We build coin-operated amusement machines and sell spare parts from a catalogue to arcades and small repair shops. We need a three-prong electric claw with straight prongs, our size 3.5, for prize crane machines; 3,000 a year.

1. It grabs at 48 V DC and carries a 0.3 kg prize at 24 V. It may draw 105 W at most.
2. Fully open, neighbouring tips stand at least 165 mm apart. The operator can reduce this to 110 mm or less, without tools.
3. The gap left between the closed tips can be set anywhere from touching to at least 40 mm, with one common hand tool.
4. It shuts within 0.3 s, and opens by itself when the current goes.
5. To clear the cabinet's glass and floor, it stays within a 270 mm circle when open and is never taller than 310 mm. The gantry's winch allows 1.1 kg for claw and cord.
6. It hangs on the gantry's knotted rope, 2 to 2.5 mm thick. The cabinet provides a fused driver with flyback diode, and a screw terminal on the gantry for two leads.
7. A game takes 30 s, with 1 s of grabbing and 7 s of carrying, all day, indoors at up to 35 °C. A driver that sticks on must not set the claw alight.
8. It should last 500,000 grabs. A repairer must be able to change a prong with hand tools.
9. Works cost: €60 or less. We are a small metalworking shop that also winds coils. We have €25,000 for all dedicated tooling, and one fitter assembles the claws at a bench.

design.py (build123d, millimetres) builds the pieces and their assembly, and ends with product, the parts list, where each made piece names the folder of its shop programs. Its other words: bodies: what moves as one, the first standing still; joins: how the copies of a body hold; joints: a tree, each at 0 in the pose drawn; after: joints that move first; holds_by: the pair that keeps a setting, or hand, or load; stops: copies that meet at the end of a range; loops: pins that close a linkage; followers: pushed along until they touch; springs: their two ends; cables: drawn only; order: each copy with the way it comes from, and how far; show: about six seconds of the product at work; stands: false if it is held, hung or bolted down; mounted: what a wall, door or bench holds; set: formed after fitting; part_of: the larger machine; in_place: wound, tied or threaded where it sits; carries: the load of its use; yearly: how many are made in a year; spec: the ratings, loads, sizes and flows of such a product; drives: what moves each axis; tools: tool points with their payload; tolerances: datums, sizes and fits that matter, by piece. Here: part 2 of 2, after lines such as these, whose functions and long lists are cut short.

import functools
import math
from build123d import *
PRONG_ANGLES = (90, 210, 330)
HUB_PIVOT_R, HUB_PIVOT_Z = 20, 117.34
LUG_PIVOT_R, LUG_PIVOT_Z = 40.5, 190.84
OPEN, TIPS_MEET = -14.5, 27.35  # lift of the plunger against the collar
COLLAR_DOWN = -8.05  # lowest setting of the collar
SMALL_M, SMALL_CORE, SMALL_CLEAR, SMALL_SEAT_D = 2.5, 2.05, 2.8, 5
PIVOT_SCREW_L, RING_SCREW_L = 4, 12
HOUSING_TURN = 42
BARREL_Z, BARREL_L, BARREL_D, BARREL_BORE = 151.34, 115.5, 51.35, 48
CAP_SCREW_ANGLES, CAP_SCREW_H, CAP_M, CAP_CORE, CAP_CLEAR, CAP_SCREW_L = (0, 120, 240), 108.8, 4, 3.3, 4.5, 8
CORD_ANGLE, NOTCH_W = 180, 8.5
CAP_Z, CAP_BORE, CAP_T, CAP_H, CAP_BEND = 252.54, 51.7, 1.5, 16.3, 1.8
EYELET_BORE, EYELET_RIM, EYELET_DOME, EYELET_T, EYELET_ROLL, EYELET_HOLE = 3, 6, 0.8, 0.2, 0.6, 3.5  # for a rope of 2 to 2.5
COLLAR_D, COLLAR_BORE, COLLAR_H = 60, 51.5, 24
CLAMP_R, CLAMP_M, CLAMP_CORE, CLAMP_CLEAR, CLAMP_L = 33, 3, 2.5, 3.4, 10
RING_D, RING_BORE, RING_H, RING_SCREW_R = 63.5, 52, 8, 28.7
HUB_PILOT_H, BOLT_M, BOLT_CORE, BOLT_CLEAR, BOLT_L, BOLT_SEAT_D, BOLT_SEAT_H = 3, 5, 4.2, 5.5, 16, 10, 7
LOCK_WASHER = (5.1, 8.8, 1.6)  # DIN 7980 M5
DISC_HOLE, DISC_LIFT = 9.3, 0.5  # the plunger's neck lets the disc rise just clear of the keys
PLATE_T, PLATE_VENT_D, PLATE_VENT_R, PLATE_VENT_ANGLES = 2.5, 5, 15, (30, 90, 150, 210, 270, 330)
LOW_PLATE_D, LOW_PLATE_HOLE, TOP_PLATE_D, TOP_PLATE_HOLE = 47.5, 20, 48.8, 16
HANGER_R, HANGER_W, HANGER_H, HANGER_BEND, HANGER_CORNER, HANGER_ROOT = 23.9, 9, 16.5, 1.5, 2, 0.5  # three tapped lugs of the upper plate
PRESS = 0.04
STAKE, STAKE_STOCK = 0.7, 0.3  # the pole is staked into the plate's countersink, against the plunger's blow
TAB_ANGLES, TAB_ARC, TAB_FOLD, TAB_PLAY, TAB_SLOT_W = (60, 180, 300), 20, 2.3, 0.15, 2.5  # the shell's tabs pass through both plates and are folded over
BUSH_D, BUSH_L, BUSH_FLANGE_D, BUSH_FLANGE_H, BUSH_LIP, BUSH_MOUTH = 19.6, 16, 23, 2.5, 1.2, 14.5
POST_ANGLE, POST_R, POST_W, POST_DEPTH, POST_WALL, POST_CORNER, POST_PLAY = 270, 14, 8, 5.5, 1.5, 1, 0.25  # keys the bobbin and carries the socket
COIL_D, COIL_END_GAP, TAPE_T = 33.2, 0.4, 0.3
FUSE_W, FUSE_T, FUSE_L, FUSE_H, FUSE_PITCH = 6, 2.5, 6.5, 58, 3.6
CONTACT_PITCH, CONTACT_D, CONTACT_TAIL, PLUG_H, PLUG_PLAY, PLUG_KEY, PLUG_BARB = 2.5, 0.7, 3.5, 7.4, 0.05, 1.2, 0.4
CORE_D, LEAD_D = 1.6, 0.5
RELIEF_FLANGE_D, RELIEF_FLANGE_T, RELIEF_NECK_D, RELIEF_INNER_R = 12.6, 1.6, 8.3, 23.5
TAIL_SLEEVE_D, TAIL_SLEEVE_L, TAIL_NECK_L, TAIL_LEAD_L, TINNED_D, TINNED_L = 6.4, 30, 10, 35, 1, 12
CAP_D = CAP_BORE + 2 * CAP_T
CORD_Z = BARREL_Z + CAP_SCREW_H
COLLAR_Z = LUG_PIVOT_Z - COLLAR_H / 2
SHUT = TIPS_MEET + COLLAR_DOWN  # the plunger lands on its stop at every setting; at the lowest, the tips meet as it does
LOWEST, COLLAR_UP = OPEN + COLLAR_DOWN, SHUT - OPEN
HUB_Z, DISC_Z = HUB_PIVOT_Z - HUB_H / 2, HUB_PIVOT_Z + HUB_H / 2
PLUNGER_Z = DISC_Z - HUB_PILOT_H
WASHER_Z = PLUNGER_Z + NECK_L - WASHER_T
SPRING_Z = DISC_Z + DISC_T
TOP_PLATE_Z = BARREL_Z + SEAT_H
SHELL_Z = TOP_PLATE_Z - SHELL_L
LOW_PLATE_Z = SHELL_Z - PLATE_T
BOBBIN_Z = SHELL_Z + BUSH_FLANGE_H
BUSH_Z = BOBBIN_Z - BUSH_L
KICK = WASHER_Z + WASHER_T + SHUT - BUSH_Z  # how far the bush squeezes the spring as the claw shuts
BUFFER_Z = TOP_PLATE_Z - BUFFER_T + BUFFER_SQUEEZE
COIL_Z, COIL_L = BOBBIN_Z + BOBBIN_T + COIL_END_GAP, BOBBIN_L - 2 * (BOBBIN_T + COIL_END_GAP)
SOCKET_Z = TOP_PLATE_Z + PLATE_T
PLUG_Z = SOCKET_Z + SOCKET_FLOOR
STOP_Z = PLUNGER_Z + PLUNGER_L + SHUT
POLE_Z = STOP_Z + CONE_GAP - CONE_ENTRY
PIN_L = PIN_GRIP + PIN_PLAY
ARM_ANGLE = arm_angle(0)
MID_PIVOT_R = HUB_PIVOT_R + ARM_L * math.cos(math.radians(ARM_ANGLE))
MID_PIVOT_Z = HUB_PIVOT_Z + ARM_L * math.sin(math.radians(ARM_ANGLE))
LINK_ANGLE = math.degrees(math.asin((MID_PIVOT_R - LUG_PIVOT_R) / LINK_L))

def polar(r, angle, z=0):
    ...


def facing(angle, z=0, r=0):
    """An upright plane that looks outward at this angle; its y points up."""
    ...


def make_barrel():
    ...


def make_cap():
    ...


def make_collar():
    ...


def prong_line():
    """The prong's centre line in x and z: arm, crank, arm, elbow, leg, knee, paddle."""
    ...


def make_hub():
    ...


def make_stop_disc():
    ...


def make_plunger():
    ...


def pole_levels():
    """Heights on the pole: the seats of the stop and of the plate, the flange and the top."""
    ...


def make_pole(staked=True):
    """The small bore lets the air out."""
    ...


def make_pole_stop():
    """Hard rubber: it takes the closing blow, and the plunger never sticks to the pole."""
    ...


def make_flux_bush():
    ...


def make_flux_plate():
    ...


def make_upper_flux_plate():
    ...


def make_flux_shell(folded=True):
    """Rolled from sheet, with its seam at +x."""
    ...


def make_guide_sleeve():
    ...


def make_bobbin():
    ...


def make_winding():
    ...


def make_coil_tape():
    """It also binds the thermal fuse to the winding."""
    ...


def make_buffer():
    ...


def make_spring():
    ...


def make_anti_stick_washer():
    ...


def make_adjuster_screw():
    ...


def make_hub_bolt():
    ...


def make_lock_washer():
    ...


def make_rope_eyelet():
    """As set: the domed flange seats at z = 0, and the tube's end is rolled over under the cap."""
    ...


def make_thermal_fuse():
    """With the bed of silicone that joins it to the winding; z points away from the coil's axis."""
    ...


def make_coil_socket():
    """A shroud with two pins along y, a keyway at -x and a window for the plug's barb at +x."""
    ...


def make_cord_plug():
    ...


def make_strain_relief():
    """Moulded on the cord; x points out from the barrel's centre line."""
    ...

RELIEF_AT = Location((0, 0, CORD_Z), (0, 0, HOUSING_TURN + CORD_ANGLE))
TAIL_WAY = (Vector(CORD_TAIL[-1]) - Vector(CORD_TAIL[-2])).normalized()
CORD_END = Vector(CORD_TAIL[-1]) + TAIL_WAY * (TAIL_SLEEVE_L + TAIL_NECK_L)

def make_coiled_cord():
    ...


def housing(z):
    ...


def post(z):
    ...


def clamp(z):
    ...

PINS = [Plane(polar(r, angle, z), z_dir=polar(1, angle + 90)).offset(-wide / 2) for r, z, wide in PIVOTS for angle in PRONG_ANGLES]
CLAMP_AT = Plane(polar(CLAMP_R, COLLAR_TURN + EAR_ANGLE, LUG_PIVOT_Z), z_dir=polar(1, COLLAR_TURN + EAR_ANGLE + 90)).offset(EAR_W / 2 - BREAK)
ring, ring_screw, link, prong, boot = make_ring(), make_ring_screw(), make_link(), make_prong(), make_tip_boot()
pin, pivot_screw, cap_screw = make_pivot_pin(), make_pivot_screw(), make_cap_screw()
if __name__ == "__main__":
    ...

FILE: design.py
    assembly = Compound(children=[
        housing(BARREL_Z) * make_barrel(),  # Barrel-1
        housing(CAP_Z) * make_cap(),  # Cap-1
        *[facing(HOUSING_TURN + angle, CORD_Z, CAP_D / 2).location * Rot(0, 0, 20) * cap_screw for angle in CAP_SCREW_ANGLES],  # Cap screw
        housing(CAP_Z + CAP_H - EYELET_DOME) * make_rope_eyelet(),  # Rope eyelet-1
        housing(LOW_PLATE_Z) * make_flux_plate(),  # Flux plate-1
        housing(TOP_PLATE_Z) * make_upper_flux_plate(),  # Upper flux plate-1
        housing(BUSH_Z) * make_flux_bush(),  # Flux bush-1
        housing(SHELL_Z) * Rot(0, 0, TAB_ANGLES[0]) * make_flux_shell(),  # Flux shell-1
        housing(BUSH_Z + BUSH_LIP) * make_guide_sleeve(),  # Guide sleeve-1
        housing(BOBBIN_Z) * make_bobbin(),  # Bobbin-1
        housing(COIL_Z) * make_winding(),  # Winding-1
        facing(HOUSING_TURN + POST_ANGLE, COIL_Z + FUSE_H).location * make_thermal_fuse(),  # Thermal fuse-1
        housing(COIL_Z) * make_coil_tape(),  # Coil tape-1
        housing(BUFFER_Z) * make_buffer(),  # Buffer-1
        housing(POLE_Z) * make_pole(),  # Pole-1
        housing(STOP_Z) * make_pole_stop(),  # Pole stop-1
        post(SOCKET_Z) * make_coil_socket(),  # Coil socket-1
        post(PLUG_Z) * make_cord_plug(),  # Cord plug-1
        RELIEF_AT * make_strain_relief(),  # Strain relief-1
        Location() * make_coiled_cord(),  # Coiled cord-1
        clamp(COLLAR_Z) * make_collar(),  # Collar-1
        *[clamp(z) * ring for z in (COLLAR_Z + COLLAR_H, COLLAR_Z - RING_H)],  # Ring
        *[Location(polar(RING_SCREW_R, angle, LUG_PIVOT_Z + side * (COLLAR_H / 2 + RING_H)), (90 - 90 * side, 0, 0)) * ring_screw for side in (1, -1) for angle in PRONG_ANGLES],  # Ring screw, thread lock
        CLAMP_AT.location * make_adjuster_screw(),  # Adjuster screw-1
        Location((0, 0, PLUNGER_Z)) * make_plunger(),  # Plunger-1
        Location((0, 0, WASHER_Z)) * make_anti_stick_washer(),  # Anti-stick washer-1
        Location((0, 0, SPRING_Z)) * make_spring(),  # Spring-1
        clamp(DISC_Z) * make_stop_disc(),  # Stop disc-1
        clamp(HUB_Z) * make_hub(),  # Hub-1
        Location((0, 0, HUB_Z + BOLT_SEAT_H - LOCK_WASHER[2])) * make_lock_washer(),  # Lock washer-1
        Location((0, 0, HUB_Z + BOLT_SEAT_H - LOCK_WASHER[2]), (180, 0, 0)) * make_hub_bolt(),  # Hub bolt-1
        *[Location(polar(HUB_PIVOT_R, angle, HUB_PIVOT_Z), (0, 0, angle)) * Rot(0, -ARM_ANGLE, 0) * prong for angle in PRONG_ANGLES],  # Prong
        *[Location(polar(HUB_PIVOT_R, angle, HUB_PIVOT_Z), (0, 0, angle)) * Rot(0, -ARM_ANGLE, 0) * boot for angle in PRONG_ANGLES],  # Tip boot
        *[Location(polar(LUG_PIVOT_R, angle, LUG_PIVOT_Z), (0, 0, angle)) * Rot(0, -LINK_ANGLE, 0) * link for angle in PRONG_ANGLES],  # Link
        *[place.location * pin for place in PINS],  # Pivot pin
        *[place.offset(PIN_L).location * pivot_screw for place in PINS],  # Pivot screw, thread lock
    ])


def made(folder, material, finish, **more):
    return {"folder": folder, "material": material, "finish": finish, **more}


def copies(name, first, last):
    return [f"{name}-{k}" for k in range(first, last + 1)]


def pinned(*numbers):
    return [f"{name}-{k}" for k in numbers for name in ("Pivot pin", PIVOT_SCREW)]


def pin_steps(*numbers):
    return [step for k in numbers for step in ({"put": [f"Pivot pin-{k}"], "from": list(-PINS[k - 1].z_dir), "travel": 12},
                                               {"put": [f"{PIVOT_SCREW}-{k}"], "from": list(PINS[k - 1].z_dir), "travel": 8})]


def cable(d, finish, *points):
    return {"d": d, "finish": finish, "through": [["housing", list(at), list(way)] for at, way in points]}


def at_post(out, along, z):
    """A point so far out from the middle of the bobbin's post, and so far along it."""
    return (post(z) * Pos(out, along)).position


def coil_leads():
    """Pin to fuse, fuse to the winding's end, and the winding's start to the other pin; all are fast on the bobbin."""
    fuse, fuse_z, tail_z = COIL_D / 2 + FUSE_T / 2 - POST_R, COIL_Z + FUSE_H + FUSE_L / 2, SOCKET_Z - CONTACT_TAIL
    inward = polar(-1, HOUSING_TURN + POST_ANGLE)
    return [cable(LEAD_D, "copper", (at_post(fuse, FUSE_PITCH / 2, fuse_z), UP), (at_post(fuse, CONTACT_PITCH / 2, COIL_Z + COIL_L - 1), UP), (at_post(0, CONTACT_PITCH / 2, tail_z), UP)),
            cable(LEAD_D, "copper", (at_post(fuse, -FUSE_PITCH / 2, fuse_z), UP), (at_post(COIL_D / 2 - POST_R - LEAD_D, -FUSE_PITCH / 2, fuse_z + 4), inward)),
            cable(LEAD_D, "copper", (at_post(0, -CONTACT_PITCH / 2, COIL_Z + COIL_L), UP), (at_post(0, -CONTACT_PITCH / 2, tail_z), UP))]


def core(side, colour):
    """One core of the cord: from the plug to the strain relief, and its stripped and tinned end at the gantry."""
    cord, aside = HOUSING_TURN + CORD_ANGLE, side * CORE_D * 0.6
    outward, midway = Vector(polar(1, cord)), HOUSING_TURN + (CORD_ANGLE + POST_ANGLE) / 2
    apart = TAIL_WAY.cross(Vector(0, 0, side))
    end, way = CORD_END + TAIL_WAY * TAIL_LEAD_L + apart * 6, (TAIL_WAY + apart * 0.3).normalized()
    return [cable(CORE_D, colour, (at_post(0, side * CONTACT_PITCH / 2, PLUG_Z + PLUG_H), UP), (polar(POST_R - 4 - aside, midway, CORD_Z + 4.5), polar(1, midway - 60)),
                  (outward * (RELIEF_INNER_R - RELIEF_FLANGE_T) + polar(aside, cord - 90, CORD_Z), outward)),
            cable(CORE_D, colour, (CORD_END + apart * CORE_D * 0.6, TAIL_WAY), (end, way)),
            cable(TINNED_D, "tin", (end, way), (end + way * TINNED_L, way))]


UP, DOWN = [0, 0, 1], [0, 0, -1]
ALLOY, TURNING_STEEL = "aluminium 6061-T6", "free-cutting steel 11SMnPb30"
GOLD, BLACK = "#e09a12 anodised aluminium", "#151515 anodised aluminium"
RATED_PULL = 16
CORD_SET = "coiled cord 2 x 0.5 mm2, 60 V 3 A, with moulded strain relief"
RING_SCREW, PIVOT_SCREW = "Ring screw, thread lock", "Pivot screw, thread lock"
SIDES = list(enumerate(PRONG_ANGLES, 1))

product = {
    "name": "Three-prong solenoid claw gripper, size 3.5",
    "yearly": 3000,
    "pieces": {
        "Barrel": made("barrel", ALLOY, GOLD),
        "Cap": made("cap", "steel DC01", "black paint"),
        "Collar": made("collar", ALLOY, BLACK),
        "Ring": made("ring", ALLOY, GOLD),
        "Link": made("link", ALLOY, GOLD),
        "Prong": made("prong", ALLOY, GOLD),
        "Hub": made("hub", ALLOY, GOLD),
        "Stop disc": made("stop_disc", "aluminium 5052-H32", BLACK),
        "Pivot pin": made("pivot_pin", "cold-heading steel C10C", "nickel"),
        "Plunger": made("plunger", TURNING_STEEL, "chrome"),
        "Spring": made("spring", "spring steel", "blackened steel"),
        "Anti-stick washer": made("anti_stick_washer", "PET", "black plastic"),
        "Pole": made("pole", "mild steel S235", "zinc steel", set=True),
        "Pole stop": made("pole_stop", "rubber NBR", "black rubber"),
        "Flux bush": made("flux_bush", TURNING_STEEL, "zinc steel"),
        "Flux plate": made("flux_plate", "steel DC01", "blackened steel"),
        "Upper flux plate": made("upper_flux_plate", "steel DC01", "blackened steel", threads=[
            {"male": False, "d": CAP_M, "pitch": 0.7, "from": polar(HANGER_R, angle, CORD_Z - TOP_PLATE_Z), "to": polar(HANGER_R - PLATE_T, angle, CORD_Z - TOP_PLATE_Z)}
            for angle in CAP_SCREW_ANGLES]),
        "Flux shell": made("flux_shell", "steel DC01", "blackened steel", set=True),
        "Guide sleeve": made("guide_sleeve", "brass C260", "brass"),
        "Bobbin": made("bobbin", "PA6-GF30", "black plastic"),
        "Buffer": made("buffer", "silicone", "black rubber"),
        "Winding": {"bought": "solenoid coil winding, enamelled copper wire 0.425, class H, 2420 turns, 23.7 ohm, at least 23 ohm at 20 C, 24 to 48 V DC", "material": "copper", "finish": "copper", "grams": 249},
        "Coil tape": {"bought": "polyester insulating tape, class F, black", "material": "PET", "finish": "black plastic", "grams": 3},
        "Thermal fuse": {"bought": "thermal fuse 150 C, 3 A 50 V DC, radial leads", "material": "bakelite", "finish": "black plastic", "grams": 0.4},
        "Coil socket": {"bought": "2-pole socket, pitch 2.5, keyed shroud with latch, 3 A 250 V, 125 C", "material": "PA6-GF30", "finish": "white plastic", "grams": 0.3},
        "Cord plug": {"bought": "2-pole crimp plug, pitch 2.5, keyed, for 0.5 mm2, 3 A 250 V, 125 C", "material": "PA6-GF30", "finish": "white plastic", "grams": 0.3},
        "Strain relief": {"bought": CORD_SET, "material": "TPU", "finish": "#26272a rubber", "grams": 3},
        "Coiled cord": {"bought": CORD_SET, "material": "TPU", "finish": "#26272a rubber", "grams": 90},
        "Cap screw": {"bought": "truss head screw JIS B 1111 M4x8, cross recess, with thread lock", "material": "mild steel", "finish": "zinc steel", "grams": 1.4,
                      "threads": [{"male": True, "d": CAP_M, "pitch": 0.7, "from": [0, 0, 0], "to": [0, 0, -CAP_SCREW_L]}]},
        RING_SCREW: {"bought": f"ISO7380 M{SMALL_M}x{RING_SCREW_L}", "finish": "stainless steel"},
        PIVOT_SCREW: {"bought": f"ISO7380 M{SMALL_M}x{PIVOT_SCREW_L}", "finish": "stainless steel"},
        "Adjuster screw": {"bought": f"ISO4762 M{CLAMP_M}x{CLAMP_L}", "finish": "blackened steel"},
        "Hub bolt": {"bought": f"ISO4762 M{BOLT_M}x{BOLT_L}", "finish": "zinc steel"},
        "Lock washer": {"bought": "spring lock washer M5, DIN 7980, square section, 5.1 x 8.8 x 1.6", "material": "spring steel", "finish": "zinc steel", "grams": 0.5},
        "Tip boot": {"bought": "rubber boot moulded to drawing, NBR 60 Shore A, wall 1, for a flat tip 13.6 x 2.6", "material": "rubber NBR", "finish": "black rubber", "grams": 0.7},
        "Rope eyelet": {"bought": "eyelet 3 mm, rim 6, blackened brass", "material": "brass", "finish": "black paint", "grams": 0.1, "set": True},
    },
    "bodies": {
        "housing": ["Barrel-1"],
        "collar": ["Collar-1", *copies("Ring", 1, 2), *copies(RING_SCREW, 1, 6), "Adjuster screw-1"],
        "plunger": ["Plunger-1", "Hub-1", "Hub bolt-1", "Lock washer-1", *pinned(1, 2, 3)],
        "stop disc": ["Stop disc-1"],
        "spring seat": ["Anti-stick washer-1", "Spring-1"],  # the spring's lower end stays on the disc
        **{f"prong {k}": [f"Prong-{k}", f"Tip boot-{k}"] for k, _ in SIDES},
        **{f"link {k}": [f"Link-{k}", *pinned(k + 3, k + 6)] for k, _ in SIDES},
    },
    "joins": [["Flux bush-1", "Flux plate-1", "press"], ["Pole-1", "Upper flux plate-1", "press"], ["Pole-1", "Upper flux plate-1", "stake"],
              ["Flux shell-1", "Flux plate-1", "stake"], ["Flux shell-1", "Upper flux plate-1", "stake"], ["Rope eyelet-1", "Cap-1", "stake"],
              ["Pole stop-1", "Pole-1", "glue"], *[[f"Tip boot-{k}", f"Prong-{k}", "glue"] for k, _ in SIDES], ["Winding-1", "Bobbin-1", "linked"], ["Cord plug-1", "Coil socket-1", "snap"],
              # The tape is self-adhesive; silicone beds the fuse, and fills the post round the soldered pins of the socket
              ["Coil tape-1", "Winding-1", "glue"], ["Thermal fuse-1", "Winding-1", "glue"], ["Coil socket-1", "Bobbin-1", "glue"]],
    "joints": [
        # The whole stroke, from wide open to where the tips touch, is that with the collar at its lowest; a higher collar shortens it.
        {"name": "plunger", "type": "slide", "on": "housing", "moves": "plunger", "at": [0, 0, BUSH_Z], "axis": UP, "range": [LOWEST, SHUT],
         "after": {"collar setting": COLLAR_DOWN}},
        # It is set with the plunger held on its stop, and slides from where the tips touch to where the claw is wide open. In play it is in the lowest 15 mm.
        {"name": "collar setting", "type": "slide", "on": "housing", "moves": "collar", "at": [0, 0, LUG_PIVOT_Z], "axis": UP, "range": [COLLAR_DOWN, COLLAR_UP],
         "after": {"plunger": SHUT}, "holds_by": ["Collar-1", "Barrel-1"]},
        # With the claw shut, the disc is lifted off the hub's keys against its spring and turned to another notch.
        {"name": "opening setting", "type": "turn-slide", "on": "plunger", "moves": "stop disc", "at": [0, 0, DISC_Z], "axis": UP, "range": {"slide": [0, DISC_LIFT]},
         "after": {"plunger": SHUT, "collar setting": 0, "opening setting.slide": DISC_LIFT}, "holds_by": ["Stop disc-1", "Hub-1"]},
        {"name": "kick-off", "type": "slide", "on": "plunger", "moves": "spring seat", "at": [0, 0, WASHER_Z], "axis": UP, "range": [-KICK, 0]},
        *[{"name": f"hub pivot {k}", "type": "hinge", "on": "plunger", "moves": f"prong {k}", "at": polar(HUB_PIVOT_R, angle, HUB_PIVOT_Z), "axis": polar(1, angle - 90)}
          for k, angle in SIDES],
        *[{"name": f"collar pivot {k}", "type": "hinge", "on": "collar", "moves": f"link {k}", "at": polar(LUG_PIVOT_R, angle, LUG_PIVOT_Z), "axis": polar(1, angle - 90)}
          for k, angle in SIDES],
    ],
    "loops": [{"between": [f"link {k}", f"prong {k}"], "at": polar(MID_PIVOT_R, angle, MID_PIVOT_Z), "axis": polar(1, angle - 90)} for k, angle in SIDES],
    "followers": [{"joint": "kick-off", "between": ["Anti-stick washer-1", "Flux bush-1"], "toward": 1}],
    "stops": [{"joint": "plunger", "at": LOWEST, "between": ["Prong-1", "Stop disc-1"]},
              {"joint": "plunger", "at": SHUT, "between": ["Plunger-1", "Pole stop-1"]},
              {"joint": "collar setting", "at": COLLAR_UP, "between": ["Prong-1", "Stop disc-1"]},
              {"joint": "collar setting", "at": COLLAR_DOWN, "between": ["Tip boot-1", "Tip boot-2"]}],
    "springs": [{"copy": "Spring-1", "from": ["stop disc", [0, 0, SPRING_Z]], "to": ["spring seat", [0, 0, WASHER_Z]]}],
    # The solenoid only pulls. Without current the spring kicks the plunger off its stop, and the linkage's weight of 1.2 N opens the claw.
    # The pull grows along the stroke, which is 34 mm with the collar as drawn:
    #   mm before the stop    42    34    23    10    4     0.5
    #   N at 48 V, cold       14    18    20    25    40    40
    #   N at 48 V, hot        8     11    14    18    31    34
    #   N at 24 V, hot        2     3     5     7     17    23
    # A prize of 0.3 kg asks 8 N at 10 to 23 mm on bare paddles, and 14 N without friction. If it is too large for the tips to pass under,
    # the boots' friction must bring this down to 4 N, to be tested; else it slips out unless it is carried at 48 V.
    # Rated and peak are those with the tips under a prize, and the speed is the mean at 24 V
    "drives": [{"joint": "plunger", "by": ["Winding-1", "Plunger-1"], "rated": RATED_PULL, "peak": 40, "speed": 190, "brake": False}],
    "tools": [{"on": "Hub-1", "at": [0, 0, HUB_Z], "payload_kg": 0.3}],
    # One rail, from the cabinet's fused driver with its flyback diode: 48 V DC and 2.0 A to grab, or 2.2 A at most in a cold room, 24 V and 1.1 A or less to carry.
    # The driver times it: 1 s of grabbing and 7 s of carrying in every 30 s bring the coil to about 110 degrees C. If it stays on, the thermal fuse opens at 150.
    # Red core, plug, socket, thermal fuse, winding (23.7 ohm), socket, plug, black core. The cores' far ends go into the gantry's screw terminal.
    # The claw has no brake, sensor or stop button: it falls open without current.
    "cables": [*coil_leads(), *core(1, "red plastic"), *core(-1, "black plastic")],
    "order": [
        {"put": ["Barrel-1"]},
        {"group": "collar", "steps": [
            {"put": ["Collar-1"]},
            {"put": ["Ring-1"], "from": UP, "travel": 10}, {"put": copies(RING_SCREW, 1, 3), "from": UP, "travel": 15},
            {"put": ["Ring-2"], "from": DOWN, "travel": 10}, {"put": copies(RING_SCREW, 4, 6), "from": DOWN, "travel": 15}]},
        {"put": ["@collar"], "from": DOWN, "travel": 65},
        {"put": ["Adjuster screw-1"], "from": list(CLAMP_AT.z_dir), "travel": 30},
        {"group": "coil", "steps": [
            {"put": ["Bobbin-1"]}, {"put": ["Winding-1"], "in_place": "wound"}, {"put": ["Thermal fuse-1"], "from": polar(1, HOUSING_TURN + POST_ANGLE), "travel": 10},
            {"put": ["Coil tape-1"], "in_place": "wound"}, {"put": ["Coil socket-1"], "from": UP, "travel": 10}]},
        {"group": "upper end", "steps": [
            {"put": ["Pole-1"]}, {"put": ["Upper flux plate-1"], "from": DOWN, "travel": 30}, {"put": ["Pole stop-1"], "from": DOWN, "travel": 15}]},
        {"group": "solenoid", "steps": [
            {"put": ["Flux plate-1"]}, {"put": ["Flux bush-1"], "from": UP, "travel": 20}, {"put": ["Guide sleeve-1"], "from": UP, "travel": 20},
            {"put": ["@coil"], "from": UP, "travel": 80}, {"put": ["Buffer-1"], "from": UP, "travel": 15}, {"put": ["Flux shell-1"], "from": UP, "travel": 95},
            {"put": ["@upper end"], "from": UP, "travel": 25}]},
        {"put": ["@solenoid"], "from": UP, "travel": 115},
        {"put": ["Strain relief-1", "Coiled cord-1"], "from": UP, "travel": 20},
        {"put": ["Cord plug-1"], "from": UP, "travel": 20},
        {"group": "cap", "steps": [{"put": ["Cap-1"]}, {"put": ["Rope eyelet-1"], "from": UP, "travel": 10}]},
        {"put": ["@cap"], "from": UP, "travel": 20},
        *[{"put": [f"Cap screw-{k}"], "from": polar(1, HOUSING_TURN + angle), "travel": 10} for k, angle in enumerate(CAP_SCREW_ANGLES, 1)],
        {"group": "armature", "steps": [
            {"put": ["Plunger-1"]},
            *[{"put": [name], "from": DOWN, "travel": 25} for name in ("Anti-stick washer-1", "Spring-1", "Stop disc-1", "Hub-1", "Lock washer-1", "Hub bolt-1")]]},
        {"put": ["@armature"], "from": DOWN, "travel": 75},
        *[step for k, angle in SIDES for step in (
            {"group": f"prong {k}", "steps": [
                {"put": [f"Prong-{k}"]},
                {"put": [f"Tip boot-{k}"], "from": list((prong_line()[-1] % 1).rotate(Axis.Y, -ARM_ANGLE).rotate(Axis.Z, angle)), "travel": 25}]},
            {"put": [f"@prong {k}"], "from": polar(1, angle), "travel": 15}, *pin_steps(k),
            {"put": [f"Link-{k}"], "from": polar(1, angle, 0.4), "travel": 25}, *pin_steps(k + 3, k + 6))],
    ],
    "show": [{"move": {"plunger": lift, "collar setting": setting}, "seconds": seconds}
             for lift, setting, seconds in ((OPEN, 0, 0.8), (SHUT, 0, 1), (SHUT, COLLAR_DOWN, 0.8), (LOWEST, COLLAR_DOWN, 1.2), (SHUT, COLLAR_DOWN, 1), (SHUT, 0, 0.6), (0, 0, 0.8))],
    "carries": [{"on": copies("Prong", 1, 3), "newtons": 3}],
    "tolerances": {"Pole": {"features": [{"at": [(TOP_PLATE_HOLE + PRESS) / 2, 0, pole_levels()[2] - STAKE], "size": "js7"}]},
                   "Flux bush": {"features": [{"at": [(LOW_PLATE_HOLE + PRESS) / 2, 0, BUSH_L - BUSH_FLANGE_H - PLATE_T / 2], "size": "js7"}]}},
    "stands": False,
    "mounted": ["Cap-1"],  # it hangs on the gantry's rope, whose knot bears on the eyelet under the cap
    "part_of": "claw crane machine",
    "spec": {"grams": 1000, "volts": 48, "watts": 105,
             "work": [{"drive": "plunger", "by": "motor", "out": "hub pivot 1", "travel": 50, "newtons": 200, "rated": RATED_PULL}]},
}
